We keep losing contract growers to tractor rigs because their fields are too wet or too steep to drive on. I want us to build a battery quadcopter that sprays crops: 30 litres (30 kg) of liquid per flight, about 1,000 aircraft a year. It should put out 7 litres a minute in total, with droplet size changed from the remote. The pilot needs to see what's left in the tank. They often start before dawn, so it has to light its way, hold its height over the crop and notice obstacles.

One person carries it around in a pickup and sets it up without tools. Packed, it has to sit between the wheel arches: 1.1 m by 1.1 m at most, and no higher than 0.9 m, so you can fill it from a can while standing beside it. Ready to fly but with an empty tank, I want 29 kg including the battery. The battery is the pack our dealers already charge: 14 cells, 51.8 V, 22 Ah, 8.2 kg, with a body of 90 x 216 x 294 mm. It must swap by hand. Empty, the aircraft should hover for 18 minutes on one pack.

It lives outdoors in dust, sun, fertiliser and pesticide, and gets hosed down every evening, so IP56. Parts should come to about 2,500 dollars per aircraft without the battery. We can pay for tooling where a thousand a year justifies it, but I don't want a pile of left and right versions that could have been one part. How it's made, and by whom, is up to you.

---

## What the rotors have to lift

The target is 29 kg plus 30 kg of liquid. My parts add up to about 32.7 kg before cables, so I size for 62.7 kg, or 615 N. I estimate 168 N from each rotor at 1,950 rpm and 8.7 N m, which makes 672 N in all. At the peak of 12 N m each gives 230 N, together 1.5 times the loaded weight. For the structure I take 250 N at each motor.

The rotors are 1.19 m across. At blade height the front and rear shafts stand about 1,334 mm apart, which leaves about 144 mm between the tips. The motor diagonal is 1,950 mm.

## Getting 2.6 m of aircraft between the wheel arches

Open, the rotors span 1,412 + 1,190 = 2.6 m, so the arms must fold or come off. Loose arms would mean a power connector at every joint and a liquid one at the rear joints. Folding arms let the cables loop round the hinge.

One-piece rotors lose too. Turned fore and aft on the folded arms, they would make the package about 1.8 m long. Each blade therefore pivots, and both lie back along the arm.

All four arms fold alongside the body, so the front pair must pass over the rear pair. A rear rotor stands 136 mm above its arm's axis. With a level frame and hinges tilted 6.5°, the arm axes would be only 2 x 256 x tan 6.5° = 58 mm apart in height. Sloping the side beams down by 12.5° toward the rear raises that to 172 mm. The front arms fold first.

## A ladder frame from sawn stock

Two 50 x 30 x 1.5 mm box beams in 6061 and two extruded cross members carry everything. A milled plate frame would be lighter in places, but the price aim favours saw cuts and drill jigs. The same cross member serves front and rear, and each corner fitting serves both ends of its side.

Four M6 screws clamp corner, beam, leg socket and cross member together, with crush sleeves inside the beam. The motor is 521 mm outboard of the beam, so 250 N gives 130 N m. Over the 26 mm between screw rows, that is 2.5 kN in each of two screws.

## Arms that lock without a tool

The arm tube is stock carbon fibre, 40 x 37 mm. At the socket's mouth it carries 250 x 0.522 = 130 N m, or 78 MPa on 1,680 mm³. An aluminium tube of that size would add about 0.1 kg per arm.

The tube is bonded and cross-bolted into a die-cast root that swings on an 8 mm shoulder bolt. One casting fits all four arms, with two of them turned over; four thousand a year justify the die.

The front motors lean 12° about their arms to help the yaw. At peak they try to fold the arm with 230 x sin 12° x 0.618 + 12 = 42 N m. The lock pulls 73 mm from the hinge, so it needs 570 N. An over-centre lever sets 900 N through disc springs, so a little wear doesn't slacken it. Past dead centre, 900 x 2.4 x sin 18° = 0.67 N m holds the lever shut. Friction aside, about 10 N at the handle's tip would open it, and an arm that folds in flight drops the aircraft, so each lever needs a spring catch that a finger frees. That need is missed so far. The catch's hook, spring and place have still to be worked out: only about 21 mm of tube lie between the shut lever's tip and the spot where the clip grips the folded arm, and the freed lever must swing clear.

## Direct drive and folding blades

A 3:1 gearbox would allow a smaller motor, but it adds a sealed, lubricated unit on every arm. I use a bought stator and magnet ring, rated 9 N m, in our own die-cast base and bell. The shaft runs in two sealed 6002 bearings. A potted 120 A controller sits below in the rotor's draught, inside a vented nylon guard.

The blades are moulded in PA6-GF30. At about 0.2 kg each, with the mass 249 mm from the shaft, one pulls 0.201 x 0.249 x 251² = 3.2 kN at 2,400 rpm. A 12 mm steel bush takes that at 20 MPa over the 13.2 mm root. Its spigots in the hub and in a top strap share the load, 1.6 kN on 32 mm² each, or 49 MPa. The M6 bolt only clamps.

## Droplets from a disc, not a nozzle

With pressure nozzles, droplet size changes with flow and tip. A spinning disc sets it by speed and needs little pressure. Two 72 mm discs hang under the rear rotors. Flinging 4 litres a minute at 15,000 rpm takes 0.067 kg/s x 1,571 rad/s x 0.036² = 0.14 N m, or 213 W of the motor's 220 W. The 3.5 litres each that the brief asks take 187 W. Air drag on the ribbed disc and friction come on top and have to be worked out before release; if the total exceeds the rating, the motor must grow.

Each disc has its own 70 W impeller pump on the front of the tank's sump. I estimate 1.1 bar at 4 litres a minute, against 0.9 bar asked by hose, meter and valve.

## A tank that weighs itself

The tank is one rotational moulding in HDPE with 3 mm walls. Blow moulding makes a cheaper tank at high volume, but its mould is hard to pay back on 1,000 a year. The sump hangs between the beams, which keeps the filler low. The neck's thread is moulded in, so nothing is turned.

The tank rests on three load cells, which show what is left. Shoulder screws pass loosely through the front two, so they hold the tank down without carrying its weight.

## 330 amps in a wet aircraft

Four motors at 12 N m and 2,400 rpm, at 86 % efficiency, take 14 kW; the atomizers add 1 kW. With the pack sagging to 46 V, that is about 330 A. Two 35 mm² leads run to copper bars in a gasketed case under the nose deck. They cross once on the deck so that their fields cancel at the compass.

Motor looms run inside the arm tubes, and hoses run under the beams and through the rear arms. Flight controller, radio and converters are bought as sealed units. So are the flood lamps, terrain radar, obstacle radar and cameras, which clamp to the landing gear or screw to the nose.

## Building and servicing it

The skids, cross members, beams and corners go together first, then crossbars and lamps, the nose, and the arms with their motors and rotors. Atomizers follow. The tank drops in from above with its pumps already on it. The battery slides down two flared rails onto its socket and latches; a pinch frees it. Filler cap and suction filter come off in half a turn.

## Check against the brief

- **30 kg of liquid:** to be tested; the estimated thrust is 672 N at 1,950 rpm against 615 N before cables. The tank holds an estimated 40 litres to the brim. With that much water the aircraft weighs 713 N and peak thrust is only 1.3 times that, so I set the flight controller to refuse take-off when the load cells show more than 30 kg of liquid, beyond their own error. Their reading reaches it through the radio, and no aircraft may be released without this setting.
- **29 kg with battery:** missed. The estimate is 32.7 kg without cables, at least 13 % over. Besides the cables' weight, 3.7 kg must come out of the 24.5 kg that isn't battery, and sawn and cast aluminium won't give that cheaply. For the buyer: is the extra weight acceptable, or may lighter parts throughout the aircraft raise the price?
- **18 minutes of empty hover:** to be tested. Scaling 8.3 kW at 672 N down to 321 N gives 2.7 kW; 80 % of 1.14 kWh lasts about 20 minutes.
- **7 litres a minute:** to be tested; sized for 8.
- **Droplet size from the remote:** to be tested; disc speed sets it.
- **Liquid left:** load cells are fitted; accuracy to be tested.
- **Light, height and obstacles:** equipment is fitted; to be tested in flight.
- **Packed size:** met as drawn, at about 0.92 m long over the open rear levers, 0.91 m across the blades and 0.78 m high; the tight fold named below is still to be tested.
- **No tools to set up; battery swapped by hand:** met, with four levers, hand-turned blades and pinch latches, if the dealers' pack has these. Keeping those levers surely shut in flight is missed, as the section on the arms says.
- **Given battery:** met for the body, with 0.5 mm between each rail and its 216 mm width. For the buyer: does the pack have the plug, side ribs and latches I drew, and can it give 330 A? If not, rails, socket or drives must change.
- **IP56:** to be tested. The stators are open and rely on varnish.
- **Sun, fertiliser and pesticide:** not shown; paint, varnish, seals and plastics need ageing and soak tests.
- **1,000 a year:** not shown. I chose moulds and dies where the shape needs them, sawn or turned stock and laser-cut sheet elsewhere; whether each tool pays back has to be worked out.
- **Few left and right versions:** met in part. Arm roots, motor bases, leg sockets and arm clips are shared; beams, corners, skids, tee halves and blades still come in two hands. The blades must, as the rotors turn both ways; whether the other pairs can be redrawn as one part each has to be worked out before release.
- **2,500 dollars:** not costed. Sawn stock, shared castings and the rotational moulding serve it, but bought units and our own parts have to be priced before release.

Two weak spots remain. The blades need a whirl test for flutter and root life. Folding is also tight: an inner rear blade passes an estimated 1 mm under the front arm's cross bolt, before its own droop, so the first aircraft must prove it. For the rest, the tolerances of frame and hinges have to be added up; if they use up that gap, the bolt must go in head-down, which gains about 5 mm there.

The model that follows doesn't have the lever catches yet, and no aircraft may be released without them. Its weight is unchanged too; that waits for the buyer's answer.

design.py (build123d, millimetres) builds the pieces and their assembly, and ends with product, the parts list, where each made piece names the folder of its shop programs. Its other words: bodies: what moves as one, the first standing still; joins: how the copies of a body hold; joints: a tree, each at 0 in the pose drawn; stops: copies that meet at the end of a range; cables: drawn only; order: each copy with the way it comes from, and how far; show: about six seconds of the product at work; yearly: how many are made in a year; spec: the ratings, loads, sizes and flows of such a product; drives: what moves each axis; tools: tool points with their payload; balances: it walks, flies, swims or balances. Part 1 of 5:

FILE: design.py
"""Folding crop-spraying quadcopter, 30 litre class. x points aft, -y is the left side, the skids stand on z = 0."""

from collections import defaultdict, namedtuple
from functools import cache
from math import asin, cos, degrees, hypot, radians, sin, sqrt, tan

from build123d import *


X, Y, Z = Vector(1, 0, 0), Vector(0, 1, 0), Vector(0, 0, 1)
CUT, COMMON = Mode.SUBTRACT, Mode.INTERSECT
BASE = (Align.CENTER, Align.CENTER, Align.MIN)
PITCH = {3: 0.5, 4: 0.7, 5: 0.8, 6: 1, 8: 1.25}  # ISO 261 coarse
CLEAR = {3: 3.4, 4: 4.5, 5: 5.5, 6: 6.6, 8: 9}  # ISO 273 medium
PILOT = 2.3  # for 2.9 thread-forming screws
DRAFT = 1
CAST_DRAFT = 1.5
STOCK = 0.5  # on cast faces that are machined


# ------------------------------------------------------------------ features


def shape(points, plane=Plane.XY, radius=0, inset=0):
    """A closed outline, with round corners or moved inward if asked."""
    with BuildSketch() as sketch:
        area = sum(a[0] * b[1] - b[0] * a[1] for a, b in zip(points, [*points[1:], points[0]]))
        Polygon(*(points if area > 0 else points[::-1]), align=None)
        if inset:
            offset(amount=-inset, kind=Kind.INTERSECTION)
        if radius:
            fillet(sketch.vertices(), radius)
    return plane * sketch.sketch


def rect(u0, u1, v0, v1):
    return [(u0, v0), (u1, v0), (u1, v1), (u0, v1)]


def both(half):
    """An outline that is symmetric about its first axis."""
    return [*half, *((u, -v) for u, v in half[::-1] if v)]


def four(u, v):
    return [(a * u, b * v) for a in (1, -1) for b in (1, -1)]


def polar(r, angle):
    return r * cos(radians(angle)), r * sin(radians(angle))


def ring(r, count, start=0):
    return [polar(r, start + 360 * k / count) for k in range(count)]


def lean(height, angle=DRAFT):
    return height * tan(radians(angle))


def level(z):
    return Plane.XY.offset(z)


def side(y):
    """The plane at y whose outlines are (x, z); it looks toward -y."""
    return Plane.XZ.offset(-y)


def spin(profile, mode=Mode.ADD):
    """Revolves (radius, z) about Z."""
    revolve(shape(profile, Plane.XZ), Axis.Z, mode=mode)


def prism(outline, plane, length, taper=0, mode=Mode.ADD):
    """An outline raised from a plane with draft; a negative length goes the other way."""
    with BuildPart() as raised:
        extrude(outline, abs(length), taper=taper)
        if length < 0:
            mirror(about=Plane.XY, mode=Mode.REPLACE)
    add(plane * raised.part, mode=mode)


def lens(outline, plane, length, taper=DRAFT, mode=Mode.ADD):
    """An outline raised both ways from a parting plane."""
    with BuildPart() as raised:
        extrude(outline, length, taper=taper)
        mirror(about=Plane.XY)
    add(plane * raised.part, mode=mode)


def block(x0, x1, y0, y1, z0, z1, radius=0, taper=0, mode=Mode.ADD):
    """A rectangle at z0, raised or sunk to z1."""
    prism(shape(rect(x0, x1, y0, y1), radius=radius), level(z0), z1 - z0, taper, mode)


def peg(at, along, d, length, taper=0, mode=Mode.ADD):
    """A round boss or cored hole that starts d across."""
    with Locations(Plane(at, z_dir=along)):
        if taper:
            Cone(d / 2, d / 2 - lean(length, taper), length, align=BASE, mode=mode)
        else:
            Cylinder(d / 2, length, align=BASE, mode=mode)


def hole(at, along, d, depth, **more):
    return dict(at=tuple(at), along=tuple(along), d=d, depth=depth, **more)


def tapped(at, along, size, length):
    """A thread of that length, drilled three pitches deeper."""
    return hole(at, along, size - PITCH[size], length + 3 * PITCH[size], tap=size, tap_depth=length)


def drill(holes):
    for h in holes:
        r, mouth = h.get("ream", h["d"]) / 2, h.get("tap", h.get("ream", h["d"])) / 2
        profile = [(0, 0), (mouth, 0)]
        if "countersink" in h:
            profile[1:] = [(h["countersink"] / 2, 0), (mouth, h["countersink"] / 2 - mouth)]
        if "tap" in h:
            profile += [(mouth, h["tap_depth"]), (r, h["tap_depth"])]
        profile += [(r, h["depth"]), (0, h["depth"] + 0.6 * r)]
        place = Plane(h["at"], z_dir=h["along"])
        revolve(place * shape(profile, Plane.XZ), Axis(h["at"], h["along"]), mode=CUT)


def thread(d, start, end, male=False, pitch=None):
    return {"male": male, "d": d, "pitch": pitch or PITCH[d], "from": list(start), "to": list(end)}


def threads(holes):
    return [thread(h["tap"], h["at"], Vector(h["at"]) + Vector(h["along"]) * h["tap_depth"]) for h in holes if "tap" in h]


def soften(part, radius, where=lambda p: True):
    """Rounds the edges at which a solid has a kink."""
    faces = defaultdict(list)
    for face in part.faces():
        for edge in face.edges():
            faces[edge].append(face)
    kink = lambda p, a, b=None: b and where(p) and a.normal_at(p).get_angle(b.normal_at(p)) > 5
    return part.solid().fillet(radius, [edge for edge, pair in faces.items() if edge.length > 0.01 and kink(edge @ 0.5, *pair)])


def sleeve(bore, outside, length):
    with BuildPart() as part:
        Cylinder(outside / 2, length, align=BASE)
        Cylinder(bore / 2, length, align=BASE, mode=CUT)
    return part.part


def turned(profile):
    with BuildPart() as part:
        spin(profile)
    return part.part


# ------------------------------------------------------------------ standard parts

HEADS = {  # across, high, key
    "ISO4762": {3: (5.5, 3, 2.5), 4: (7, 4, 3), 5: (8.5, 5, 4), 6: (10, 6, 5)},
    "ISO7380": {3: (5.7, 1.65, 2), 4: (7.6, 2.2, 2.5), 6: (10.5, 3.3, 4)},
    "TAPPING": {2.9: (5.5, 2.4, 1.8)},
}
NUTS = {3: (5.5, 2.4, 4), 4: (7, 3.2, 5), 5: (8, 4.7, 6.2), 6: (10, 5.2, 7), 8: (13, 6.8, 9.2)}  # ISO 10511: across flats, hexagon, overall


@cache
def make_screw(kind, d, length):
    across, high, key = HEADS[kind][d]
    r, rim = d / 2, across / 2
    tip = [(0, -length), (0.1 * d, -length), (r, 0.8 * d - length)] if kind == "TAPPING" else [(0, -length), (0.8 * r, -length), (r, 0.1 * d - length)]
    head = {
        "ISO4762": [(r, 0), (rim, 0), (rim, 0.9 * high), (0.9 * rim, high), (0, high)],
        "ISO7380": [(r, 0), (rim, 0), (rim, 0.15 * high), (0.9 * rim, 0.4 * high), (0.5 * rim, high), (0, high)],
        "TAPPING": [(r, 0), (rim, 0), (rim, 0.55 * high), (0.65 * rim, high), (0, high)],
    }[kind]
    with BuildPart() as part:
        spin(tip + head)
        extrude(shape(ring(key / sqrt(3), 6), level(head[-1][1])), -0.55 * high, mode=CUT)
    return part.part


@cache
def make_nut(d):
    flats, high, overall = NUTS[d]
    with BuildPart() as part:
        extrude(shape(ring(flats / sqrt(3), 6)), high)
        peg((0, 0, high), Z, 0.92 * flats, overall - high, 12)
        peg((0, 0, 0), Z, d, overall, mode=CUT)
    return part.part


THIN_NUT_H = 2  # ISO 4035 M4
WASHER_M6 = (6.4, 12, 1.6)  # ISO 7089


def make_thin_nut():
    with BuildPart() as part:
        extrude(shape(ring(NUTS[4][0] / sqrt(3), 6)), THIN_NUT_H)
        peg((0, 0, 0), Z, 4, THIN_NUT_H, mode=CUT)
    return part.part


SHOULDER_SCREWS = {5: (9, 4, 2.5, 4, 8), 8: (13, 5.5, 4, 6, 11)}  # ISO 7379: head across and high, key, thread and its length


def make_shoulder_screw(d, length):
    across, high, key, size, reach = SHOULDER_SCREWS[d]
    r, tip = d / 2 - 0.02, -length - reach
    with BuildPart() as part:
        spin([(0, tip), (size / 2 - 0.6, tip), (size / 2, tip + 0.6), (size / 2, -length), (r - 0.3, -length), (r, 0.3 - length), (r, 0), (across / 2, 0), (across / 2, high - 0.5), (across / 2 - 0.5, high), (0, high)])
        extrude(shape(ring(key / sqrt(3), 6), level(high)), -0.6 * high, mode=CUT)
    return part.part


def shoulder_thread(d, length):
    size, reach = SHOULDER_SCREWS[d][3:]
    return {"threads": [thread(size, (0, 0, -length), (0, 0, -length - reach), True)]}


def make_stud(d, length):
    """Self-clinching; its head lies flush with z = 0."""
    return turned([(0, 0), (d / 2, 0), (d / 2, length - 0.6), (d / 2 - 0.6, length), (0, length)])


def make_grommet(bore, d, length, squeeze=0.1):
    """Its flange stands on z = 0."""
    r = d / 2 + squeeze
    return turned([(bore / 2, 1), (d / 2 + 1.2, 1), (d / 2 + 1.2, 0), (r, 0), (r, -length), (bore / 2, -length)])


RIVET_NUT_D, RIVET_NUT_HEAD, RIVET_NUT_L = 6, 7, 11  # M4, with a small countersunk head


def make_rivet_nut(grip):
    """As set: flush with z = 0, and bulged behind the wall."""
    r, head = RIVET_NUT_D / 2, RIVET_NUT_HEAD / 2
    return turned([(2, 0), (head, 0), (r, r - head), (r, -grip), (r + 1, -grip), (r + 1, -grip - 1.4), (r, -grip - 1.4), (r, -RIVET_NUT_L), (2, -RIVET_NUT_L)])


def make_ear_clamp(hose):
    """As crimped: 0.3 into the hose all round."""
    r = hose / 2 - 0.3
    with BuildPart() as part:
        peg((0, 0, -3.5), Z, 2 * r + 1.2, 7)
        block(r - 1, r + 3.2, -3.5, 3.5, -3.5, 3.5, 1)
        block(r + 0.7, r + 2.6, -2.9, 2.9, -3.5, 3.5, mode=CUT)
        peg((0, 0, -3.5), Z, 2 * r, 7, mode=CUT)
    return part.part


def make_standoff(flats, d, length, stud):
    """A hexagon pillar: a stud below z = 0, tapped at the top."""
    with BuildPart() as part:
        extrude(shape(ring(flats / sqrt(3), 6)), length)
        peg((0, 0, 0), -Z, d, stud)
        peg((0, 0, length), -Z, d, min(length - 1, 3 * d), mode=CUT)
    return part.part


# ------------------------------------------------------------------ frame

FRAME = Vector(-6, 0, 485)  # the middle of the ladder frame
BEAM_SLOPE = 12.5
BEAM_W, BEAM_H, BEAM_WALL = 30, 50, 1.5
BEAM_IN = 155
BEAM_OUT = BEAM_IN + BEAM_W
BEAM_Y = BEAM_IN + BEAM_W / 2
JOINT_X = 256  # from the frame's middle to each cross member
JOINT_Z = lean(JOINT_X, BEAM_SLOPE)
BEAM_HALF = round(hypot(JOINT_X, JOINT_Z)) + 46
BOLTS = four(20, 13)  # the four M6 of a corner joint, level
SPACER_D = 10  # crush sleeves in the beam
DOWELS, DOWEL = [(-20, 0), (20, 0)], (3, 5, 12)  # spring pins set each corner on its beam: bore, outside, length
MEMBER_W, MEMBER_H, MEMBER_WALL, PORT_D = 52, 38, 1.6, 9.6
LAND_W, LAND_H = 9, 6  # screw lands inside the member
EAR_T = 5  # the leg socket's plate, between beam and member
MEMBER_HALF = BEAM_IN - EAR_T
MEMBER_SCREWS = (-100, -34, 34, 100)
RELIEF_Y, RELIEF_TURN = (69, MEMBER_SCREWS[-1]), 37  # cable anchors under the front member
BEAM = Pos(FRAME) * Rot(0, BEAM_SLOPE, 0)
FRONT_JOINT = FRAME + Vector(-JOINT_X, 0, JOINT_Z)
REAR_JOINT = FRAME + Vector(JOINT_X, 0, -JOINT_Z)
END_FOR_END = Pos(FRAME) * Rot(0, 180, 0) * Pos(-FRAME)  # takes the front corner to the rear one

HINGE_Y, HINGE_TILT, HINGE_AHEAD = 214, 6.5, 44
ARM_SWEEP = 34  # of the open arms, from straight across
FOLD = 90 + ARM_SWEEP
ARM_OFFSET = 36  # of the tube from the hinge pin
CORNER_H, KNUCKLE_R, PIN_D = 50, 11, 8
CORNER_BACK, FLANGE_T = BEAM_OUT - HINGE_Y, 9
CORNER = Pos(FRONT_JOINT + Y * HINGE_Y) * Rot(0, -HINGE_TILT, 0) * Pos(-HINGE_AHEAD, 0, 0)
ARM_IN_CORNER = Rot(0, 0, 90 + ARM_SWEEP)
LOCK_Y, LOCK_ANCHOR, STUD_L = 73, -10, 35  # the lock's line beside the open arm
STUD_SLOT, SWING, FULL_SWING = 8, 22, {-1: 23, 1: 79}  # the front locks swing as far as the nose, the rear ones to the corner
LUG_R = 8.5

CLIP_AT, CLIP_W, WRAP_D = 138, 28, 41  # along the folded arm, and what the clip grips
CLIP = CORNER * Pos(CLIP_AT, ARM_OFFSET, 0)
CLIP_SCREWS = [(-8.5, -35), (8.5, -35)]
BATTERY_X, BATTERY_T, BATTERY_HALF, BATTERY_FOOT = -163, 90, 108, 327
RAIL_Z, RAIL_TOP, RAIL_FOOT, RAIL_W = 520, 22, -62, 50
RAIL_SCREWS = [(-13, 0), (13, 0)]
PAD_X, PAD_SCREWS = -62, (-33, 33)
PAD = Pos(PAD_X, BEAM_Y, FRAME.Z + BEAM_H / 2 / cos(radians(BEAM_SLOPE)) + lean(FRAME.X - PAD_X, BEAM_SLOPE))


def at(place, *point):
    return (place * Pos(*point)).position


def way(place, direction):
    return at(place, direction) - place.position


def mirrored(place, s=-1):
    """The same place on the left side, for a piece that is symmetric about its XZ plane or has another hand."""
    flip = lambda v: Vector(v.X, s * v.Y, v.Z)
    return Location(Plane(flip(place.position), flip(way(place, X)), flip(way(place, Z))))


def rivet_nuts():
    """Mouth and direction of those in the right beam: for the arm clips, the battery rail and the load cell."""
    local = (BEAM * Pos(0, BEAM_Y, 0)).inverse()
    clips = [(at(local * clip, x, CORNER_BACK - ARM_OFFSET, z), -Y) for clip in (CLIP, END_FOR_END * CLIP) for x, z in CLIP_SCREWS]
    rail = [(at(local, BATTERY_X + x, BEAM_IN, RAIL_Z + z), Y) for x, z in RAIL_SCREWS]
    return clips + rail + [(at(local, PAD.position) + X * x, -Z) for x in PAD_SCREWS]


def beam_holes():
    """For the right beam; its middle is the origin."""
    local = (BEAM * Pos(0, BEAM_Y, 0)).inverse()
    holes = [hole(p, along, RIVET_NUT_D, 6, countersink=RIVET_NUT_HEAD) for p, along in rivet_nuts()]
    for joint in (FRONT_JOINT, REAR_JOINT):
        for x, z in BOLTS:
            p = at(local, joint + Vector(x, BEAM_OUT, z))
            holes += [hole(p, -Y, SPACER_D + 0.1, 6), hole(p - Y * BEAM_W, Y, CLEAR[6], 6)]
        holes += [hole(at(local, joint + Vector(x, BEAM_OUT, z)), -Y, DOWEL[1], 6) for x, z in DOWELS]
    return holes


def make_beam_right():
    with BuildPart() as part:
        extrude(shape(rect(-BEAM_W / 2, BEAM_W / 2, -BEAM_H / 2, BEAM_H / 2), Plane.YZ, 3), BEAM_HALF, both=True)
        extrude(shape(rect(-BEAM_W / 2, BEAM_W / 2, -BEAM_H / 2, BEAM_H / 2), Plane.YZ, 3 - BEAM_WALL, BEAM_WALL), BEAM_HALF, both=True, mode=CUT)
        drill(beam_holes())
    return part.part


def other_hand(piece):
    with BuildPart() as part:
        add(piece)
        mirror(about=Plane.XZ, mode=Mode.REPLACE)
    return part.part


def make_beam_plug():
    with BuildPart() as part:
        block(-BEAM_H / 2, BEAM_H / 2, -BEAM_W / 2, BEAM_W / 2, 0, 2, 3)
        extrude(shape(rect(-BEAM_H / 2, BEAM_H / 2, -BEAM_W / 2, BEAM_W / 2), radius=1, inset=BEAM_WALL), -9)
        extrude(shape(rect(-BEAM_H / 2, BEAM_H / 2, -BEAM_W / 2, BEAM_W / 2), radius=1, inset=BEAM_WALL + 1.5), -9, mode=CUT)
    return part.part


TIE_X = (0, 100)  # cable ties on the beams


def make_cable_tie():
    """Holds the cables and the hose under the right beam; -Y is inboard."""
    loop = rect(-BEAM_W / 2 - 1.5, BEAM_W / 2, -BEAM_H / 2 - 13.2, BEAM_H / 2)
    with BuildPart() as part:
        extrude(shape(loop, Plane.YZ, 3.8, -0.8), 2.5, both=True)
        extrude(shape(loop, Plane.YZ, 3), 2.5, both=True, mode=CUT)
    return part.part


RELIEF_FOOT, RELIEF_TIE, RELIEF_LOOM = 2.5, -10, 10.6


def make_cable_anchor():
    """A screw-down saddle with its tie drawn tight round a loom and the leads below it; they run along X."""
    with BuildSketch(Plane.YZ.offset(RELIEF_TIE)) as loop:
        with Locations((0, -RELIEF_LOOM - 2.8)):
            RectangleRounded(13.6, 19.2, 4.5)
            RectangleRounded(11.6, 17.2, 3.5, mode=CUT)
    with BuildPart() as part:
        block(RELIEF_TIE - 4, 5, -5, 5, 0, -RELIEF_FOOT, 2)
        block(RELIEF_TIE - 4, RELIEF_TIE + 4, -5, 5, 0, -4.6, 2)
        extrude(loop.sketch, 2.4, both=True)
        peg((0, 0, 0), -Z, CLEAR[4], RELIEF_FOOT, mode=CUT)
    return part.part


def member_section():
    """An extrusion with four screw ports and two screw lands."""
    w, h = MEMBER_W / 2, MEMBER_H / 2
    with BuildSketch() as room:
        Rectangle(MEMBER_W - 2 * MEMBER_WALL, MEMBER_H - 2 * MEMBER_WALL)
        with Locations(*[(x * 1.1, z * 1.15) for x, z in BOLTS]):
            RectangleRounded(PORT_D + 4, PORT_D + 4, 5.5, mode=CUT)
        with Locations((0, h), (0, -h)):
            RectangleRounded(LAND_W, 2 * LAND_H, 1, mode=CUT)
        fillet(room.vertices().filter_by(lambda v: abs(abs(v.X) - w + MEMBER_WALL) < 0.01 or abs(abs(v.Y) - h + MEMBER_WALL) < 0.01), 1)
    with BuildSketch() as section:
        RectangleRounded(MEMBER_W, MEMBER_H, 3)
        add(room.sketch, mode=CUT)
        with Locations(*BOLTS):
            Circle(2.5, mode=CUT)
    return section.sketch


MEMBER_HOLES = (
    [tapped((x, s * MEMBER_HALF, z), -Y * s, 6, 18) for x, z in BOLTS for s in (1, -1)]
    + [tapped((0, y, s * MEMBER_H / 2), -Z * s, 4, LAND_H + 2) for y in MEMBER_SCREWS for s in (1, -1)]
    + [tapped((0, s * RELIEF_Y[0], -MEMBER_H / 2), Z, 4, LAND_H + 2) for s in (1, 0, -1)]
)


def make_cross_member():
    with BuildPart() as part:
        extrude(Plane.XZ * member_section(), MEMBER_HALF, both=True)
        drill(MEMBER_HOLES)
    return part.part


def on_corner(x, y):
    """A point of the open arm's plan, in the corner's."""
    return tuple(at(ARM_IN_CORNER, x, y, 0))[:2]


ANCHOR, STUD_ROOM, STUD_ROOM_D = on_corner(LOCK_ANCHOR, LOCK_Y), on_corner(LOCK_ANCHOR + 22, LOCK_Y + 10), 50
CORNER_HOLES = [hole(at(CORNER.inverse(), FRONT_JOINT + Vector(x, BEAM_OUT + FLANGE_T, z)), -Y, d, FLANGE_T + 2) for spots, d in ((BOLTS, CLEAR[6]), (DOWELS, DOWEL[1])) for x, z in spots]


def corner_section():
    """The flange on the beam, the hinge knuckle, the open arm's butt face and the lock's lug."""
    top = CORNER_BACK + FLANGE_T
    with BuildSketch() as section:
        add(shape([(73, CORNER_BACK), (73, top), (15, top), (10, 0), (0, 0), on_corner(0, LOCK_Y - 9), on_corner(LOCK_ANCHOR - 4, LOCK_Y), (-13, -40), (-13, CORNER_BACK)]))
        Circle(KNUCKLE_R)
        with Locations(ANCHOR):
            Circle(LUG_R)
        fillet(section.vertices().filter_by(lambda v: v.Y < -15 and v.X > -20), 1.5)
        add(shape([on_corner(-5, 20), on_corner(-5, 56), (-41, -41), (-18, -35.5), (-18, -24), (4, -23), (3, -15)], radius=2), mode=CUT)
    return section.sketch


def make_corner_right():
    with BuildPart() as part:
        extrude(corner_section(), CORNER_H / 2, both=True)
        for x, y in ((0, 0), ANCHOR):
            peg((x, y, -CORNER_H / 2), Z, PIN_D, CORNER_H, mode=CUT)
            for s in (1, -1):
                peg((x, y, s * CORNER_H / 2), -Z * s, PIN_D + 1, 0.5, 45, CUT)
        peg((*STUD_ROOM, -STUD_SLOT / 2), Z, STUD_ROOM_D, STUD_SLOT, mode=CUT)  # the stud swings here
        drill(CORNER_HOLES)
    return part.part


# In 64 Shore D the jaw gives 2 at 27 N/mm: with friction the clip holds 13 N m, half as much again as the folded arm asks at 0.5 g, and 20 to 30 N at the motor free it.
CLIP_BORE, CLIP_JAW, CLIP_MOUTH, CLIP_FOOT = WRAP_D / 2 + 0.05, 5.5, 18.5, 4
CLIP_HORN = 37  # its tip, above the folded arm's axis
CLIP_BACK = CORNER_BACK - ARM_OFFSET
CLIP_HOLES = [hole((x, CLIP_BACK + CLIP_FOOT + 0.5, z), -Y, CLEAR[4], 6) for x, z in CLIP_SCREWS]


def make_arm_clip(drilled=True):
    """A sprung jaw and an upright horn on a gusseted foot; the folded arm runs along X."""
    r, front = CLIP_BORE + CLIP_JAW, CLIP_BACK + CLIP_FOOT
    with BuildSketch() as end_view:
        Circle(r)
        with BuildLine():
            Polyline((CLIP_BACK, -8), (CLIP_BACK, -43), (front, -43), (front, -27), (-8, -23), (0, -r + 0.6), (19, -r + 0.6), (19, 0), (-3, CLIP_BORE))
            ThreePointArc((-3, CLIP_BORE), (-9, 28), (-7, CLIP_HORN - 3))
            Line((-7, CLIP_HORN - 3), (-9, CLIP_HORN))
            ThreePointArc((-9, CLIP_HORN), (-20, CLIP_HORN - 1), (-28, CLIP_HORN - 8))
            Line((-28, CLIP_HORN - 8), (CLIP_BACK, -8))
        make_face()
        Circle(CLIP_BORE, mode=CUT)
        add(shape([(0, -CLIP_MOUTH), (12, -CLIP_MOUTH), (19, -22), (30, -22), (30, 30), (-4, 30), (-4, 27), (2, 23), (2, 0)]), mode=CUT)
        fillet(end_view.vertices().sort_by_distance((-8, r, 0))[0], 2)
    with BuildPart() as part:
        lens(end_view.sketch, Plane.YZ, CLIP_W / 2, 0.6)
        lens(shape([(front - 1, -42), (front + 1, -42), (-18, -23), (front - 1, -26)]), Plane.YZ, 1.8, DRAFT)
        for s in (1, -1):
            for pocket in ([(front, -23.5), (-44, -22), (-44, 9), (front, -10)], [(-41, -21.8), (-17, -20), (-25, -7), (-25, 7), (-19, 17), (-12.5, 22), (-13, 32), (-19, 32), (-25, 27), (-41, 12)]):
                prism(shape(pocket, radius=1), Plane.YZ.offset(s * CLIP_W / 2), s * (1.5 - CLIP_W / 2), DRAFT, CUT)
        if drilled:
            drill(CLIP_HOLES)
    return part.part


RAIL_DEPTH, RAIL_WALL, RAIL_GROOVE = BEAM_IN - BATTERY_HALF - 0.5, 2.5, 10
RAIL_LEAD, RAIL_LEAD_ANGLE = 10, 28  # the mouth catches a battery that comes 5 off its place, either way


def rail_body(inset):
    mouth, flare = RAIL_TOP - RAIL_LEAD, lean(RAIL_LEAD + 12, RAIL_LEAD_ANGLE)
    groove = both([(RAIL_FOOT - 5, RAIL_GROOVE / 2), (mouth, RAIL_GROOVE / 2), (RAIL_TOP + 12, RAIL_GROOVE / 2 + flare)])
    with BuildPart() as part:
        prism(shape(rect(-RAIL_W / 2, RAIL_W / 2, RAIL_FOOT, RAIL_TOP), radius=5 - inset, inset=inset), Plane.XY, RAIL_DEPTH - inset, DRAFT)
        fillet(part.edges().group_by(Axis.Z)[-1], 1.5 * RAIL_WALL - inset)
        prism(shape([(x, y) for y, x in groove], inset=-inset), level(RAIL_DEPTH), -6 - inset, 3, CUT)
        extrude(shape([(mouth, RAIL_DEPTH), (RAIL_TOP + 12, RAIL_DEPTH - flare), (RAIL_TOP + 12, RAIL_DEPTH + 5), (mouth, RAIL_DEPTH + 5)], Plane.YZ, inset=-inset), RAIL_W, both=True, mode=CUT)
    return part.part


def rail_wells():
    with BuildPart() as part:
        for x, y in RAIL_SCREWS:
            peg((x, y, RAIL_DEPTH), -Z, 10.4, RAIL_DEPTH - 3, DRAFT)
    return part.part


def make_battery_rail():
    """A hollow block with a groove; Z points from the beam to the battery, Y is up."""
    with BuildPart() as part:
        add(rail_body(0))
        add(rail_body(RAIL_WALL), mode=CUT)
        for x, y in RAIL_SCREWS:
            peg((x, y, RAIL_DEPTH - 1), -Z, 14.4, RAIL_DEPTH - 1, DRAFT)
            peg((x, y, 0), Z, CLEAR[4], 3, mode=CUT)
        add(rail_wells(), mode=CUT)
    return part.part


# ------------------------------------------------------------------ landing gear

SKID_D, SKID_WALL, SKID_BEND = 20, 1.5, 40
BAR_D, BAR_WALL = 16, 1.5
LEG_RAKE, LEG_SPLAY = 17, 9.5
LEG_Y = BEAM_IN - EAR_T / 2
SOCKET_AT, SOCKET_L, SOCKET_D, SOCKET_FLOOR, SOCKET_SCREW = (43, -42), 48, 28, 4, 34
LEG_KINK = 72  # below the socket's top, where the leg turns outward
KNEE_Z, HUMP_Z = 128, 106
TEE_Z = {-1: 318, 1: 245}  # -1 is the front, 1 the rear
SOCKET = Pos(SOCKET_AT[0], 0, SOCKET_AT[1]) * Rot(0, -LEG_RAKE, 0)  # the leg runs along its -Z


def socket_place(end):
    return Pos((REAR_JOINT if end > 0 else FRONT_JOINT) + Y * LEG_Y) * Rot(0, 0, 90 - 90 * end)


def leg_way(end):
    return Vector(end * tan(radians(LEG_RAKE)), tan(radians(LEG_SPLAY)), -1).normalized()


def on_leg(end, z):
    """The middle of the right leg at that height."""
    kink = at(socket_place(end) * SOCKET, 0, 0, -LEG_KINK)
    return kink + leg_way(end) * ((z - kink.Z) / leg_way(end).Z)


def skid_points():
    top = lambda end, down: at(socket_place(end) * SOCKET, 0, 0, -down)
    floor = SKID_D / 2
    runner = [(-408, 214, floor), (-218, 210, floor), (-128, 200, HUMP_Z), (122, 195, HUMP_Z), (214, 201, floor), (374, 197, floor)]
    return [top(-1, SOCKET_FLOOR + 1), top(-1, LEG_KINK), on_leg(-1, KNEE_Z), *map(Vector, runner), on_leg(1, KNEE_Z), top(1, LEG_KINK), top(1, SOCKET_FLOOR + 1)]


def tee_place(end):
    """On the right leg: X along the crossbar, Y up the leg's side, Z square to both."""
    return Location(Plane(on_leg(end, TEE_Z[end]), -Y, (-Y).cross(-leg_way(end))))


def skid_holes():
    holes = []
    for end in (-1, 1):
        for place, across in ((socket_place(end) * SOCKET * Pos(0, 0, -SOCKET_SCREW), Y), (tee_place(end), Z)):
            holes.append(hole(at(place, across * (SKID_D / 2)), way(place, -across), CLEAR[4], SKID_D + 2))
    return holes


def make_skid_right():
    points = skid_points()
    with BuildPart() as part:
        with BuildLine() as path:
            FilletPolyline(*points, radius=SKID_BEND)
        with BuildSketch(Plane(points[0], z_dir=points[1] - points[0])):
            Circle(SKID_D / 2)
            Circle(SKID_D / 2 - SKID_WALL, mode=CUT)
        sweep(path=path.wire())
        drill(skid_holes())
    return part.part


SOCKET_HOLES = [hole(at(SOCKET, 0, 15, -SOCKET_SCREW), -Y, CLEAR[4], 32)]
SOCKET_BORE = SKID_D + 0.1


def socket_bore(beyond):
    with BuildPart() as part:
        peg(at(SOCKET, 0, 0, -SOCKET_FLOOR), way(SOCKET, -Z), SOCKET_BORE, SOCKET_L - SOCKET_FLOOR + beyond, -0.6)
    return part.part


def make_leg_socket(drilled=True):
    """A die-cast plate with a barrel for the leg; X points away from the frame's middle."""
    heel = at(SOCKET, 0, 0, -SOCKET_L + 3)
    with BuildPart() as part:
        lens(shape([(-28, 20), (28, 20), (30, -24), (SOCKET_AT[0] + 6, SOCKET_AT[1] + 1), (heel.X, heel.Z), (heel.X - 16, heel.Z - 3), (-28, -24)], radius=4), Plane.XZ, EAR_T / 2, 3)
        add(SOCKET * turned([(0, 0.4), (SOCKET_D / 2 - 1.5, 0), (SOCKET_D / 2, -1.5), (SOCKET_D / 2, 1 - SOCKET_L), (SOCKET_D / 2 - 1, -SOCKET_L), (0, -SOCKET_L - 0.4)]))
        lens(shape(ring(5.6, 12)), Plane(at(SOCKET, 0, 0, -SOCKET_SCREW), X, -Y), 15, CAST_DRAFT)
        add(socket_bore(1), mode=CUT)
        for x, z in BOLTS:
            for s in (1, -1):
                peg((x, s * EAR_T / 2, z), -Y * s, CLEAR[6] + 0.3, EAR_T / 2, 3, CUT)
        if drilled:
            drill(SOCKET_HOLES)
    return part.part


TEE_SKEW = degrees(asin(leg_way(1).Y))
TEE_HALF, TEE_REACH, TEE_SCREW, TEE_WALL, TEE_SPLIT, TEE_BOSS = 24, 34, 24, 3, 0.3, 13.5
TEE_LEG = Vector(*polar(1, 90 - TEE_SKEW))
BAR_STOP = 13  # from the leg's middle to the crossbar's end


def tee_bores(length=TEE_HALF + 2):
    with BuildPart() as part:
        peg(-TEE_LEG * length, TEE_LEG, SKID_D, 2 * length)
        peg((0, 0, 0), X, BAR_D, TEE_REACH + length - TEE_HALF)
    return part.part


def make_tee_half_a():
    leg, bar = SKID_D / 2 + TEE_WALL, BAR_D / 2 + TEE_WALL
    with BuildPart() as part:
        add(Plane((0, 0, 0), z_dir=TEE_LEG) * turned([(0, -TEE_HALF - 1), (leg - 1, -TEE_HALF), (leg, 2 - TEE_HALF), (leg, TEE_HALF - 2), (leg - 1, TEE_HALF), (0, TEE_HALF + 1)]))
        add(Plane.YZ * turned([(0, 0), (bar, 0), (bar, TEE_REACH - 2), (bar - 1, TEE_REACH), (0, TEE_REACH + 1)]))
        for x, top in ((0, TEE_BOSS), (TEE_SCREW, TEE_BOSS - 2)):
            peg((x, 0, 0), Z, 10.5, top, 3)
        split(bisect_by=level(TEE_SPLIT))
        add(tee_bores(), mode=CUT)
        for x in (0, TEE_SCREW):
            peg((x, 0, 0), Z, CLEAR[4], TEE_BOSS, mode=CUT)
    return part.part


def crossbar_half(end):
    return round(on_leg(end, TEE_Z[end]).Y - BAR_STOP)


def make_crossbar(end):
    half = crossbar_half(end)
    with BuildPart() as part:
        with Locations(Plane.XZ):
            Cylinder(BAR_D / 2, 2 * half)
            Cylinder(BAR_D / 2 - BAR_WALL, 2 * half, mode=CUT)
        drill(crossbar_holes(end))
    return part.part


def crossbar_holes(end):
    return [hole((0, s * (on_leg(end, TEE_Z[end]).Y - TEE_SCREW), BAR_D / 2), -Z, CLEAR[4], BAR_D + 2) for s in (1, -1)]


CAP_W, CAP_T, CAP_SPLIT = 16, 3, 0.5


def clamp_ear(d):
    return d / 2 + CAP_T + 4


def make_tube_cap(d):
    """Holds a unit's saddle on a tube along Y."""
    r = d / 2 + CAP_T
    with BuildPart() as part:
        add(Plane.XZ * turned([(0, -CAP_W / 2 - 0.6), (r, -CAP_W / 2), (r, CAP_W / 2), (0, CAP_W / 2 + 0.6)]))
        split(bisect_by=level(CAP_SPLIT))
        block(-clamp_ear(d) - 5, clamp_ear(d) + 5, -CAP_W / 2 + 1, CAP_W / 2 - 1, CAP_SPLIT, 4, 3, 2)
        peg((0, -CAP_W, 0), Y, d, 2 * CAP_W, mode=CUT)
        for s in (1, -1):
            peg((s * clamp_ear(d), 0, 0), Z, CLEAR[4], 4, mode=CUT)
    return part.part


def saddle_holes(d):
    return [tapped((s * clamp_ear(d), 0, -CAP_SPLIT), -Z, 4, 8) for s in (1, -1)]


def saddle(d):
    """The foot of a unit that a tube cap holds."""
    block(-clamp_ear(d) - 5, clamp_ear(d) + 5, -CAP_W / 2 - 2, CAP_W / 2 + 2, -CAP_SPLIT, -d / 2 - 5, 3)
    peg((0, -CAP_W, 0), Y, d, 2 * CAP_W, mode=CUT)
    drill(saddle_holes(d))


LAMP_HEAD, LAMP_PIVOT = Pos(0, 0, -40) * Rot(-24, 0, 0), 21
DRIVER_HALF, DRIVER_SPAN, DRIVER_TOP = 24, (-42, 15), 32


def make_flood_lamp():
    with BuildPart() as lamp:
        block(-25, 25, -38, 38, -8, -24, 6)
        block(-21, 21, -34, 34, -24, -22, 4, 30, CUT)
        block(-21, 21, -30, 30, -8, 3, 4, 8)
        for y in range(-28, 29, 7):
            block(-23, 23, y - 1.2, y + 1.2, -8, 6)
    with BuildPart() as part:
        saddle(SKID_D)
        block(-17, 17, -22, 14, -SKID_D / 2 - 2, -40, 5)
        peg((-LAMP_PIVOT, 0, -28), X, 24, 2 * LAMP_PIVOT)
        add(LAMP_HEAD * lamp.part)
    return part.part


def make_lamp_driver():
    """It takes the place of the right lamp's tube cap, behind the leg."""
    with BuildPart() as part:
        block(-DRIVER_HALF, DRIVER_HALF, *DRIVER_SPAN, CAP_SPLIT, DRIVER_TOP, 8)
        fillet(part.edges().group_by(Axis.Z)[-1], 6)
        peg((0, DRIVER_SPAN[0], 0), Y, SKID_D, DRIVER_SPAN[1] - DRIVER_SPAN[0], mode=CUT)
        for s in (1, -1):
            peg((s * clamp_ear(SKID_D), 0, 0), Z, CLEAR[4], 4, mode=CUT)
            peg((s * clamp_ear(SKID_D), 0, 4), Z, 9, DRIVER_TOP, mode=CUT)
    return part.part


def make_lamp_glass():
    with BuildPart() as part:
        block(-19.5, 19.5, -32.5, 32.5, -22, -24, 3)
    return part.part


def make_height_radar():
    with BuildPart() as part:
        saddle(BAR_D)
        block(-30, 30, -42, 42, -12, -20, 6)
        block(-30, 30, -42, 42, -20, -25, 6, 15)
        for y in (-28, -20, 20, 28):
            block(-22, 22, y - 1.5, y + 1.5, -12, -9)
    return part.part


def make_rear_radar():
    with BuildPart() as part:
        saddle(BAR_D)
        block(-30, 30, -28, 28, -12, -28, 4)
        block(-24, 24, -22, 22, -28, -33, 4, 20)
        for x, y in four(27, 25):
            peg((x, y, -8), -Z, 9, 23)
    return part.part


def make_rod_antenna():
    rod = Vector(40, -35, -150)
    with BuildPart() as part:
        saddle(BAR_D)
        peg((0, 0, -12), -Z, 13, 22)
        with Locations((0, 0, -34)):
            Sphere(6.8)
        peg((0, 0, -34), rod, 9, round(rod.length), 0.4)
    return part.part


def on_front_leg(s, z, facing):
    """Y runs up the leg, and -Z faces that way."""
    up = -leg_way(-1)
    out = facing - up * facing.dot(up)
    return mirrored(Location(Plane(on_leg(-1, z), up.cross(-out), -out)), s) * Rot(0, 0, 90 - 90 * s)


SIDE_CLAMP = on_front_leg(1, 360, X - Y * 0.6)
SIDE_CAMERA = Pos(-306, 128, 387)  # the middle of its underside; it stands upright
SIDE_SIZE = (30, 36, 46)


def make_side_camera():
    """A rounded body on a swivel foot, which an arm carries from the leg."""
    deep, wide, high = SIDE_SIZE
    place = SIDE_CLAMP.inverse() * SIDE_CAMERA
    root, swivel = Vector(0, 0, -SKID_D / 2 - 4), at(place, 0, 0, -12)
    with BuildPart() as body:
        block(-deep / 2, deep / 2, -wide / 2, wide / 2, 0, high)
        fillet(body.edges(), 9)
        peg((0, -5, high - 16), -X, 18, deep / 2 + 2)
        peg((0, 0, 2), -Z, 14, 9)
        peg((0, 0, -7), -Z, 26, 7)
    with BuildPart() as part:
        peg(root, swivel - root, 12, (swivel - root).length)
        add(place * body.part)
        saddle(SKID_D)
    return part.part


# ------------------------------------------------------------------ arms and their locks

TUBE_D, TUBE_BORE = 40, 37  # a stock 40 x 37 carbon tube
WRAP_FROM, WRAP_TO = 98, 156  # a wear wrap where the clips grip it
ARM_L = 618  # from the hinge pin to the motor's axis
TUBE_FROM, TUBE_SHORT = 50, 58  # its ends, from the pin and from the motor's axis
MOTOR_ROLL = {-1: 12, 1: 5}  # the front and rear motors lean about their arms; the front ones' lean adds to the yaw
ROOT_BOX, ROOT_L, BARREL_D = 28, 96, 46
WASHER_T = 1.6
FORK_GAP = CORNER_H + 2 * WASHER_T + 0.2
ROOT_TOP = 33.5
ROOT_FLOOR = 6
CHEEK_WEB, CHEEK_WEB_T = 9, 5  # the webs between cheeks and barrel stand off the parting, toward the hinge
ROOT_WALL, ROOT_POCKET_TOP, ROOT_POCKET_Y = 4.5, 28.5, 60.1
WINDOW = (13, 46, -12, 12)  # the cable leaves here
CHEEK_X, CHEEK_Y, CHEEK_R = 12, 11.5, 4.5  # the seats of the hinge spacers
CAM_R, CAM_THROW, CAM_PAST = 10, 2.4, 18  # past dead centre the 900 N press the lever shut with 670 N mm
LOCK_PIN_D = 7.94  # 5/16 inch bar
PIN_FLAT, LONG_FLAT, SHORT_FLAT = 3.4, 8, 12.4  # the lock pins' flats for the stud and the springs
# The stud is locked home in the long pin. Its screw squeezes the disc springs to 900 N with the lever shut, and a jam nut keeps that setting.
# At 1200 N/mm, 0.1 of wear or creep leaves 780 N against the 570 N that fold a front arm at full thrust.
THICK_WASHER = (4.3, 12, 1.6)  # DIN 7349 M4
DISC_SPRING, SPRING_PAIRS, SPRING_FREE, SPRING_FITTED = (4.2, 12, 0.6), 3, 4.8, 4.1  # nested pairs in series
SPRING_GAP = SPRING_FREE - SPRING_FITTED + 0.1  # between the jam nut and the short pin
STUD_END_X = LOCK_ANCHOR + PIN_FLAT + STUD_L
LEVER_X = STUD_END_X + THIN_NUT_H + SPRING_GAP + PIN_FLAT
CAM_AT = polar(CAM_THROW, 180 - CAM_PAST)  # the cam's middle lies past dead centre
SEAT_R = 12.5
HORN_X = LEVER_X - CAM_THROW - CAM_R + 0.04  # where the cam bears on the arm
LEVER_HALF, LEVER_OPEN, LEVER_END = 11.6, 84, 115
HORN_Z, SEAT_HALF = 9.2, 14
CHEEK_SEAT, BOLT_SEAT = (32.3, 14), (22.3, 11)  # spot faces for the hinge's heads and the tube's bolt: height and diameter
ROOT_MID = side(ARM_OFFSET)
TUBE_BOLT, TUBE_SOCKET, SOCKET_FLOOR_X = 78, TUBE_D + 0.1, TUBE_FROM - 1
ROOT_HOLES = [hole((TUBE_BOLT, ARM_OFFSET, BOLT_SEAT[0]), -Z, CLEAR[5], BARREL_D + 2)]


HINGE_BOLT_L = 65  # solid through both cheeks: 230 MPa under 250 N at the motor
PEG_X, PEG_D, PEG_L = -90, 6, 2.5  # cast in the motor base's seat: it sets the motor's lean and the arm's length


def make_arm_tube(end):
    """One peg hole serves the right arm; turned over, the other serves the left."""
    with BuildPart() as part:
        peg((TUBE_FROM, 0, 0), X, TUBE_D, ARM_L - TUBE_SHORT - TUBE_FROM)
        peg((WRAP_FROM, 0, 0), X, WRAP_D, WRAP_TO - WRAP_FROM)
        peg((TUBE_FROM, 0, 0), X, TUBE_BORE, ARM_L, mode=CUT)
        peg((TUBE_BOLT, 0, -TUBE_D), Z, CLEAR[5], 2 * TUBE_D, mode=CUT)
        for turn in (90 + MOTOR_ROLL[end], 270 - MOTOR_ROLL[end]):
            peg((ARM_L + PEG_X, 0, 0), (0, *polar(1, turn)), PEG_D + 0.2, TUBE_D, mode=CUT)
    return part.part


def root_bore():
    """The slide's core."""
    with BuildPart() as part:
        peg((ROOT_L + 40, ARM_OFFSET, 0), -X, TUBE_D + 0.15, ROOT_L + 40 - ROOT_FLOOR, 0.6)
    return part.part


def root_pocket(s, low, floor):
    """Cored from the lock's side, under a cheek."""
    with BuildPart() as part:
        prism(shape(rect(ROOT_WALL, ROOT_BOX - ROOT_WALL, *sorted((s * low, s * ROOT_POCKET_TOP))), radius=2), side(ROOT_POCKET_Y), ROOT_POCKET_Y - floor, CAST_DRAFT)
    return part.part


def web_pocket(s):
    """It reaches over the barrel's crest to the back of the web."""
    return root_pocket(s, BARREL_D / 2 - 0.5, ARM_OFFSET - CHEEK_WEB + CHEEK_WEB_T)


def root_casting():
    """A short fork on a slim barrel; gussets in the parting lead its cheeks down to the barrel."""
    top, r, cheek = ROOT_TOP, BARREL_D / 2, FORK_GAP / 2 - 0.6
    with BuildPart() as slab:
        lens(shape(both([(-20, top), (ROOT_BOX - 4, top), (ROOT_BOX + 2, top - 6)])), ROOT_MID, 60, CAST_DRAFT)
        with BuildSketch() as plan:
            Circle(13)
            add(shape([(-13, 0), (7, -11), (ROOT_BOX - 2, 16), (ROOT_BOX, ARM_OFFSET), (ROOT_BOX - 0.7, 60), (0, 60), (-14, ARM_OFFSET)]))
        extrude(plan.sketch, top, both=True, mode=COMMON)
        for s in (1, -1):  # the fork's gap, from each side of the parting
            prism(shape(rect(-40, -0.75, 1 - FORK_GAP / 2, FORK_GAP / 2 - 1)), ROOT_MID, s * 60, -0.8, CUT)
        prism(shape(rect(-5, 60, -cheek, cheek)), side(12), 30, -0.8, CUT)
    with BuildPart() as part:
        add(slab.part)
        prism(shape(rect(ROOT_WALL, ROOT_BOX + 8, 0.3 - cheek, cheek - 0.3), radius=1.5), side(11.9), CHEEK_WEB + 11.9 - ARM_OFFSET, CAST_DRAFT, CUT)
        for s in (1, -1):
            add([root_pocket(s, HORN_Z + 5, ARM_OFFSET + 2), web_pocket(s)], mode=CUT)
        prism(shape(rect(ROOT_WALL, ROOT_BOX - ROOT_WALL, 3.4 - HORN_Z, HORN_Z - 3.4), radius=2), side(ROOT_POCKET_Y), 5, CAST_DRAFT, CUT)
        lens(shape(both([(ROOT_BOX - 3, top - 3.5), (TUBE_FROM, r - 3)])), ROOT_MID, 2.5, 5)
        add(Plane((0, ARM_OFFSET, 0), Y, X) * turned([(0, 2), (r - 0.5, 2), (r - 0.5, TUBE_FROM - 3), (r, TUBE_FROM - 2), (r, ROOT_L - 9), (r - 1, ROOT_L - 7), (r - 1, ROOT_L), (0, ROOT_L + 1)]))
        for s in (1, -1):  # the horns that the cam bears on
            prism(shape(rect(HORN_X - 14, HORN_X + 2.5, s * HORN_Z - 3.2, s * HORN_Z + 3.2), radius=1), side(54), -24, CAST_DRAFT)
        add(root_bore(), mode=CUT)
        add(root_window(0), mode=CUT)
    return part.part


def root_window(inset):
    with BuildPart() as part:
        prism(shape(rect(*WINDOW), radius=9 - inset, inset=inset), side(ARM_OFFSET - 12), 14, -3)
    return part.part


def make_window_grommet():
    with BuildPart() as part:
        add(root_window(-0.1))
        add(root_window(1), mode=CUT)
        add(Plane((0, ARM_OFFSET, 0), Y, X) * sleeve(TUBE_BORE + 1, BARREL_D + 1, TUBE_FROM), mode=COMMON)
    return part.part


def make_arm_root():
    """The hinge pin is Z, the open arm runs along X."""
    with BuildPart() as part:
        add(root_casting())
        peg((SOCKET_FLOOR_X, ARM_OFFSET, 0), X, TUBE_SOCKET, ROOT_L, mode=CUT)
        peg((ROOT_L + 1, ARM_OFFSET, 0), -X, TUBE_SOCKET + 3, 1.5, 45, CUT)
        block(-40, 0, -30, 70, -FORK_GAP / 2, FORK_GAP / 2, mode=CUT)
        prism(shape(rect(-30, CHEEK_Y, -FORK_GAP / 2, FORK_GAP / 2), radius=CHEEK_R), Plane.YZ.offset(-1), CHEEK_X + 1, mode=CUT)
        peg((HORN_X + SEAT_R, LOCK_Y, -SEAT_HALF), Z, 2 * SEAT_R, 2 * SEAT_HALF, mode=CUT)
        peg((0, 0, -40), Z, PIN_D, 80, mode=CUT)
        for s in (1, -1):
            for (x, y), (z, d) in (((0, 0), CHEEK_SEAT), ((TUBE_BOLT, ARM_OFFSET), BOLT_SEAT)):
                peg((x, y, s * z), Z * s, d, 3, mode=CUT)
            peg((0, 0, s * CHEEK_SEAT[0]), -Z * s, PIN_D + 0.8, 0.4, 45, CUT)
        drill(ROOT_HOLES)
    return part.part


LONG_PIN_L, SHORT_PIN_L = CORNER_H, 2 * LEVER_HALF
LONG_PIN_HOLE = hole((PIN_FLAT, 0, 0), -X, 3.3, PIN_D + 2, tap=4, tap_depth=PIN_D + 0.5)
SHORT_PIN_HOLE = hole((PIN_FLAT, 0, 0), -X, 4.1, PIN_D)


def pin_profile(length):
    r, z = LOCK_PIN_D / 2, length / 2
    return [(0, z), (r - 0.5, z), (r, z - 0.5), (r, 0.5 - z), (r - 0.5, -z), (0, -z)]


def make_lock_pin(length, flat, cross_hole):
    with BuildPart() as part:
        spin(pin_profile(length))
        for s in (1, -1):
            block(*sorted((s * PIN_FLAT, s * PIN_D)), -PIN_D, PIN_D, -flat / 2, flat / 2, mode=CUT)
        drill([cross_hole])
    return part.part


def make_disc_springs():
    """As fitted; the rim of the first pair lies on z = 0."""
    bore, outside, t = DISC_SPRING
    step, faces = SPRING_FITTED / SPRING_PAIRS, []
    for k in range(SPRING_PAIRS):
        low, high = (bore / 2, outside / 2) if k % 2 else (outside / 2, bore / 2)
        land = 0.3 if high > low else -0.3
        foot, top = k * step, (k + 1) * step
        faces.append([(low, foot), (low + land, foot), (high, top - 2 * t), (high, top), (high - land, top), (low, foot + 2 * t)])
    with BuildPart() as part:
        for face in faces:
            spin(face)
    return part.part

LEVER_L, LEVER_SLOT, LEVER_BACK, SHUT_OFF = 68, 13, 14.5, 3
LEVER_MID = side(CAM_AT[1])
LEVER_HOLES = [hole((0, 0, LEVER_HALF), -Z, 7.8, 2 * LEVER_HALF + 3, ream=PIN_D)]
LEVER_HEEL = -15.1  # it stops on the root's barrel


def lever_room():
    """The channel between the lever's cheeks, open toward the arm and at both ends."""
    with BuildPart() as part:
        for length, taper in ((42, -DRAFT), (-12, SHUT_OFF)):
            prism(shape(rect(-40, LEVER_L + 40, -LEVER_SLOT / 2, LEVER_SLOT / 2)), LEVER_MID, length, taper)
        extrude(shape([(LEVER_BACK + 0.8, 4.6), (LEVER_L + 50, 4.6), (LEVER_L + 50, 20), (LEVER_BACK, 20)]), 20, both=True, mode=CUT)
    return part.part


def make_lock_lever(drilled=True):
    """An eccentric cam with a handle; its pin is Z."""
    with BuildSketch() as plan:
        with Locations(CAM_AT):
            Circle(CAM_R)
        add(shape([(0, -8.5), (22, -7), (26, LEVER_HEEL), (33, LEVER_HEEL), (38, -6), (LEVER_L - 1, -3), (LEVER_L, CAM_AT[1]), (LEVER_L - 0.4, 7.6), (12, 7.6), (0, 9.5)]))
    with BuildPart() as part:
        extrude(plan.sketch, LEVER_HALF, both=True)
        lens(shape(rect(-30, LEVER_L + 10, -LEVER_HALF + 0.2, LEVER_HALF - 0.2)), LEVER_MID, 20, 0.6, COMMON)
        add(lever_room(), mode=CUT)
        if drilled:
            drill(LEVER_HOLES)
    return part.part


# ------------------------------------------------------------------ motor units; z = 0 is the arm tube's axis

BASE_PART, BASE_TOP, BASE_R, BASE_T = 36, 50, 68, 2.5
TAIL_FROM, TAIL_TO, TAIL_HALF, TAIL_FLOOR, SPLIT = -122, -56, 33, 4, 1
TAIL_SCREWS = [(x, s * 26) for x in (-109, -70) for s in (1, -1)]
SADDLE_X = (TAIL_SCREWS[0][0] + TAIL_SCREWS[2][0]) / 2
BEARING = (15, 32, 9)  # 6002-2RS
LIP_Z, LOWER_Z, BOSS_Z = 82, 44, BASE_PART
STATOR_BORE, STATOR_D, STATOR_Z, STATOR_H = 40, 111, 60, 22
TOWER_TOP, TOWER_D = 84, STATOR_BORE - 0.06
CLIP_GROOVE = (33.7, 1.3)  # DIN 472 32 x 1.2
ESC_X, ESC_L, ESC_W, ESC_H = -2, 76, 54, 20  # the speed controller inside the guard
ESC_FINS, FIN_H = (8, 14, 20, 26), 18  # 250 cm2 in the draught through the guard's vents: 40 W in loaded hover warm it by about 45 K
LOOM_Z, LOOM_PLUG = 9, (14, 22, 13)  # the loom's plug passes the tube and the root's window
ESC_SCREWS = [(ESC_X + x, y) for x, y in four(32, 21)]
GUARD_SCREWS = four(22, 43)
GUARD_R, GUARD_WALL, GUARD_EDGE = 69, 1.8, 3
RIM_SCREWS, RIM_SCREW_Z, LUG_FOOT = [Vector(*polar(1, s * 125)) for s in (1, -1)], 31, 26  # hold the guard's rim to two lugs
RIM_SEAT = GUARD_R - lean(BASE_PART - RIM_SCREW_Z, CAST_DRAFT)
LUG_HOLES = [hole(v * (RIM_SEAT - GUARD_WALL) + Z * RIM_SCREW_Z, -v, 2.5, 11, tap=3, tap_depth=10) for v in RIM_SCREWS]
PHASE_HOLE = (-34, 0)
DRAIN_D, TAIL_DRAINS = 5, [(SADDLE_X, y) for _, y in TAIL_SCREWS[:2]]  # let spray and wash water out of the tail's pocket
SPINE_Y, SPINE_W, SPINE_FOOT, SPINE_GAP = 11, 4.6, 21, 0.5  # two ribs tie the tower to the tail, over the controller and down behind it
LIGHT_SCREWS, LIGHT_LEAD_Z = TAIL_SCREWS[:2], 30
LEAD_HOLES = [hole((TAIL_FROM, 0, LIGHT_LEAD_Z), X, 6, TAIL_TO - TAIL_FROM + 2)]
BASE_HOLES = (
    [tapped((x, y, SPLIT), Z, 4, 11) for x, y in TAIL_SCREWS]
    + [tapped((x, y, BASE_TOP), -Z, 4, 9) for x, y in LIGHT_SCREWS]
    + [hole((x, y, BASE_PART), Z, 3.3, 18, tap=4, tap_depth=16) for x, y in ESC_SCREWS + GUARD_SCREWS]
)


def base_hollow():
    """The room under the motor base's plate."""
    under = BASE_TOP - BASE_T
    return turned([(0, BASE_PART), (BASE_R - 3.5, BASE_PART), (BASE_R - 3.6, BASE_PART + 2), (BASE_R - 9.5, under), (0, under)])


def tail_pocket():
    with BuildPart() as part:
        block(TAIL_FROM + 3, TAIL_TO - 4, 2.6 - TAIL_HALF, TAIL_HALF - 2.6, BASE_TOP, SPLIT + TAIL_FLOOR, 4, CAST_DRAFT)
        peg((TAIL_FROM, 0, 0), X, TUBE_D + 7, 70, mode=CUT)
        for x, y in TAIL_SCREWS:
            block(x - 5.25, x + 5.25, *sorted((y * 0.8, y * 1.6)), SPLIT, BASE_TOP + 1, 4, CAST_DRAFT, CUT)
    return part.part


def base_casting():
    seat, bore = STATOR_BORE / 2 + STOCK, BEARING[1] / 2 - STOCK
    with BuildPart() as tail_wall:
        block(TAIL_TO - 15, TAIL_TO + 0.2, -TAIL_HALF - 9, TAIL_HALF + 9, BASE_PART, BASE_TOP, taper=-CAST_DRAFT)
        add(base_hollow(), mode=COMMON)
    with BuildPart() as lugs:
        r, top = GUARD_R - GUARD_WALL - 0.02, BASE_TOP - 1.5
        for v in RIM_SCREWS:
            prism(shape(rect(r - 9, r + 3, -4.2, 4.2), radius=2), Plane((0, 0, top), v, Z), LUG_FOOT - top, CAST_DRAFT)
        spin([(0, LUG_FOOT), (r - lean(BASE_PART - LUG_FOOT, CAST_DRAFT), LUG_FOOT), (r, BASE_PART), (r - 7, top), (0, top)], COMMON)
    with BuildPart() as spines:
        top, edge, back = BASE_TOP - 1, BASE_PART + SPINE_GAP, TAIL_TO - 2
        for y in (SPINE_Y, -SPINE_Y):
            block(back, 0, y - SPINE_W / 2, y + SPINE_W / 2, top, SPINE_FOOT, taper=CAST_DRAFT)
        with BuildSketch(Plane.XZ) as flank:
            add(shape([(back, top), (back, SPINE_FOOT), (ESC_FROM - 3, edge), (0, edge), (0, top)]))
            fillet(flank.vertices().filter_by(lambda v: back < v.X < 0), 10)
        extrude(amount=TAIL_HALF, both=True, mode=COMMON)
    with BuildPart() as part:
        spin([(0, BASE_PART), (BASE_R, BASE_PART), (BASE_R - 0.1, BASE_PART + 2), (BASE_R - 7, BASE_TOP), (0, BASE_TOP)])
        add(base_hollow(), mode=CUT)
        spin([(0, BOSS_Z), (20, BOSS_Z), (20.4, BASE_TOP - 1), (22.3, BASE_TOP - 1), (21.9, STATOR_Z + STOCK), (seat + 0.4, STATOR_Z + STOCK), (seat, TOWER_TOP), (0, TOWER_TOP)])
        for x, y in ESC_SCREWS + GUARD_SCREWS:
            peg((x, y, BASE_TOP - 1), -Z, 8.6, BASE_TOP - 1 - BASE_PART, 2)
        for a in (-90, 0, 90):
            prism(shape(rect(19, BASE_R - 8, -1.5, 1.5)), Plane((0, 0, BASE_TOP - 1), Vector(*polar(1, a)), Z), -8, 3)
        tail = shape(rect(TAIL_FROM, TAIL_TO, -TAIL_HALF, TAIL_HALF), radius=4)
        prism(tail, level(BASE_PART), BASE_TOP - BASE_PART, CAST_DRAFT)
        prism(tail, level(BASE_PART), SPLIT - BASE_PART, CAST_DRAFT)
        add([tail_wall.part, lugs.part, spines.part])
        block(BASE_R - 3.2, BASE_R, -12, 12, BASE_PART, BASE_PART + 2.8, taper=0.6)  # the gate's pad
        add(tail_pocket(), mode=CUT)
        for x, y in TAIL_DRAINS:
            peg((x, y, SPLIT), Z, DRAIN_D, TAIL_FLOOR, 3, CUT)
        peg((TAIL_FROM - 1, 0, 0), X, TUBE_D, 70, mode=CUT)
        peg((PEG_X, 0, TUBE_D / 2 + 1), -Z, PEG_D + 0.1, PEG_L + 1, 2)
        spin([(0, BOSS_Z), (bore, BOSS_Z), (bore - 0.9, LIP_Z - STOCK), (12.2, LIP_Z - STOCK), (12, TOWER_TOP), (0, TOWER_TOP)], CUT)
        peg((*PHASE_HOLE, BASE_TOP - BASE_T), Z, 11, BASE_T, 3, CUT)
        for x, y in ring(BASE_R - 4.2, 24, 7.5):
            if x > -50:
                peg((x, y, BASE_TOP), -Z, 3.4, 8.2, 3, CUT)
    return part.part


def make_motor_base():
    bore = BEARING[1] / 2
    with BuildPart() as part:
        add(base_casting())
        spin([(0, BOSS_Z), (bore + 0.5, BOSS_Z), (bore, BOSS_Z + 0.5), (bore, LOWER_Z - CLIP_GROOVE[1]), (CLIP_GROOVE[0] / 2, LOWER_Z - CLIP_GROOVE[1]), (CLIP_GROOVE[0] / 2, LOWER_Z), (bore, LOWER_Z), (bore, LIP_Z), (0, LIP_Z)], CUT)
        spin([(TOWER_D / 2, STATOR_Z), (24, STATOR_Z), (24, TOWER_TOP), (TOWER_D / 2 - 0.5, TOWER_TOP), (TOWER_D / 2, TOWER_TOP - 0.5)], CUT)
        drill(BASE_HOLES + LEAD_HOLES + LUG_HOLES)
    return part.part


SADDLE_L, SADDLE_FOOT = 52, 6
SADDLE_HOLES = [hole((x, y, -SPLIT - SADDLE_FOOT), Z, CLEAR[4], SADDLE_FOOT + 2) for x, y in TAIL_SCREWS]


def saddle_section():
    with BuildSketch() as section:
        Circle(TUBE_D / 2 + 2.5)
        add(shape(rect(-31, 31, -SPLIT - SADDLE_FOOT, 0), radius=1))
        Circle(TUBE_D / 2, mode=CUT)
        add(shape(rect(-40, 40, -SPLIT, 40)), mode=CUT)
    return section.sketch


def make_tube_saddle():
    with BuildPart() as part:
        extrude(Plane.YZ.offset(SADDLE_X) * saddle_section(), SADDLE_L / 2, both=True)
        drill(SADDLE_HOLES)
    return part.part


RACE_GAP = LIP_Z - LOWER_Z - 2 * BEARING[2]
OUTER_SPACER, INNER_SPACER = (28, 31.9, RACE_GAP), (15.1, 19, RACE_GAP)  # bore, outside, length


def spacer_profile(bore, outside, length):
    a, b, edge = bore / 2, outside / 2, 0.3
    return [(a, 0), (b - edge, 0), (b, edge), (b, length - edge), (b - edge, length), (a, length)]


def make_circlip():
    with BuildPart() as part:
        add(sleeve(28.6, CLIP_GROOVE[0], 1.2))
        block(0, 20, -3, 3, 0, 2, mode=CUT)
    return part.part


SLOTS, POLES = 36, 42


def make_stator():
    """Laminations with their coils, on an aluminium spider."""
    with BuildSketch() as coils:
        with PolarLocations(47, SLOTS):
            RectangleRounded(12, 6.4, 1.5)
    with BuildSketch() as iron:
        Circle(STATOR_D / 2)
        with PolarLocations(STATOR_D / 2 - 6, SLOTS, 180 / SLOTS):
            Rectangle(15, 1.6, mode=CUT)
        Circle(STATOR_BORE / 2, mode=CUT)
        with PolarLocations(30, 6, 30):
            Circle(6.5, mode=CUT)
    with BuildPart() as part:
        extrude(iron.sketch, STATOR_H)
        extrude(level(-4) * coils.sketch, STATOR_H + 8)
        spin([(32, -4), (42, -4), (42, 0), (32, 0)])
    return part.part
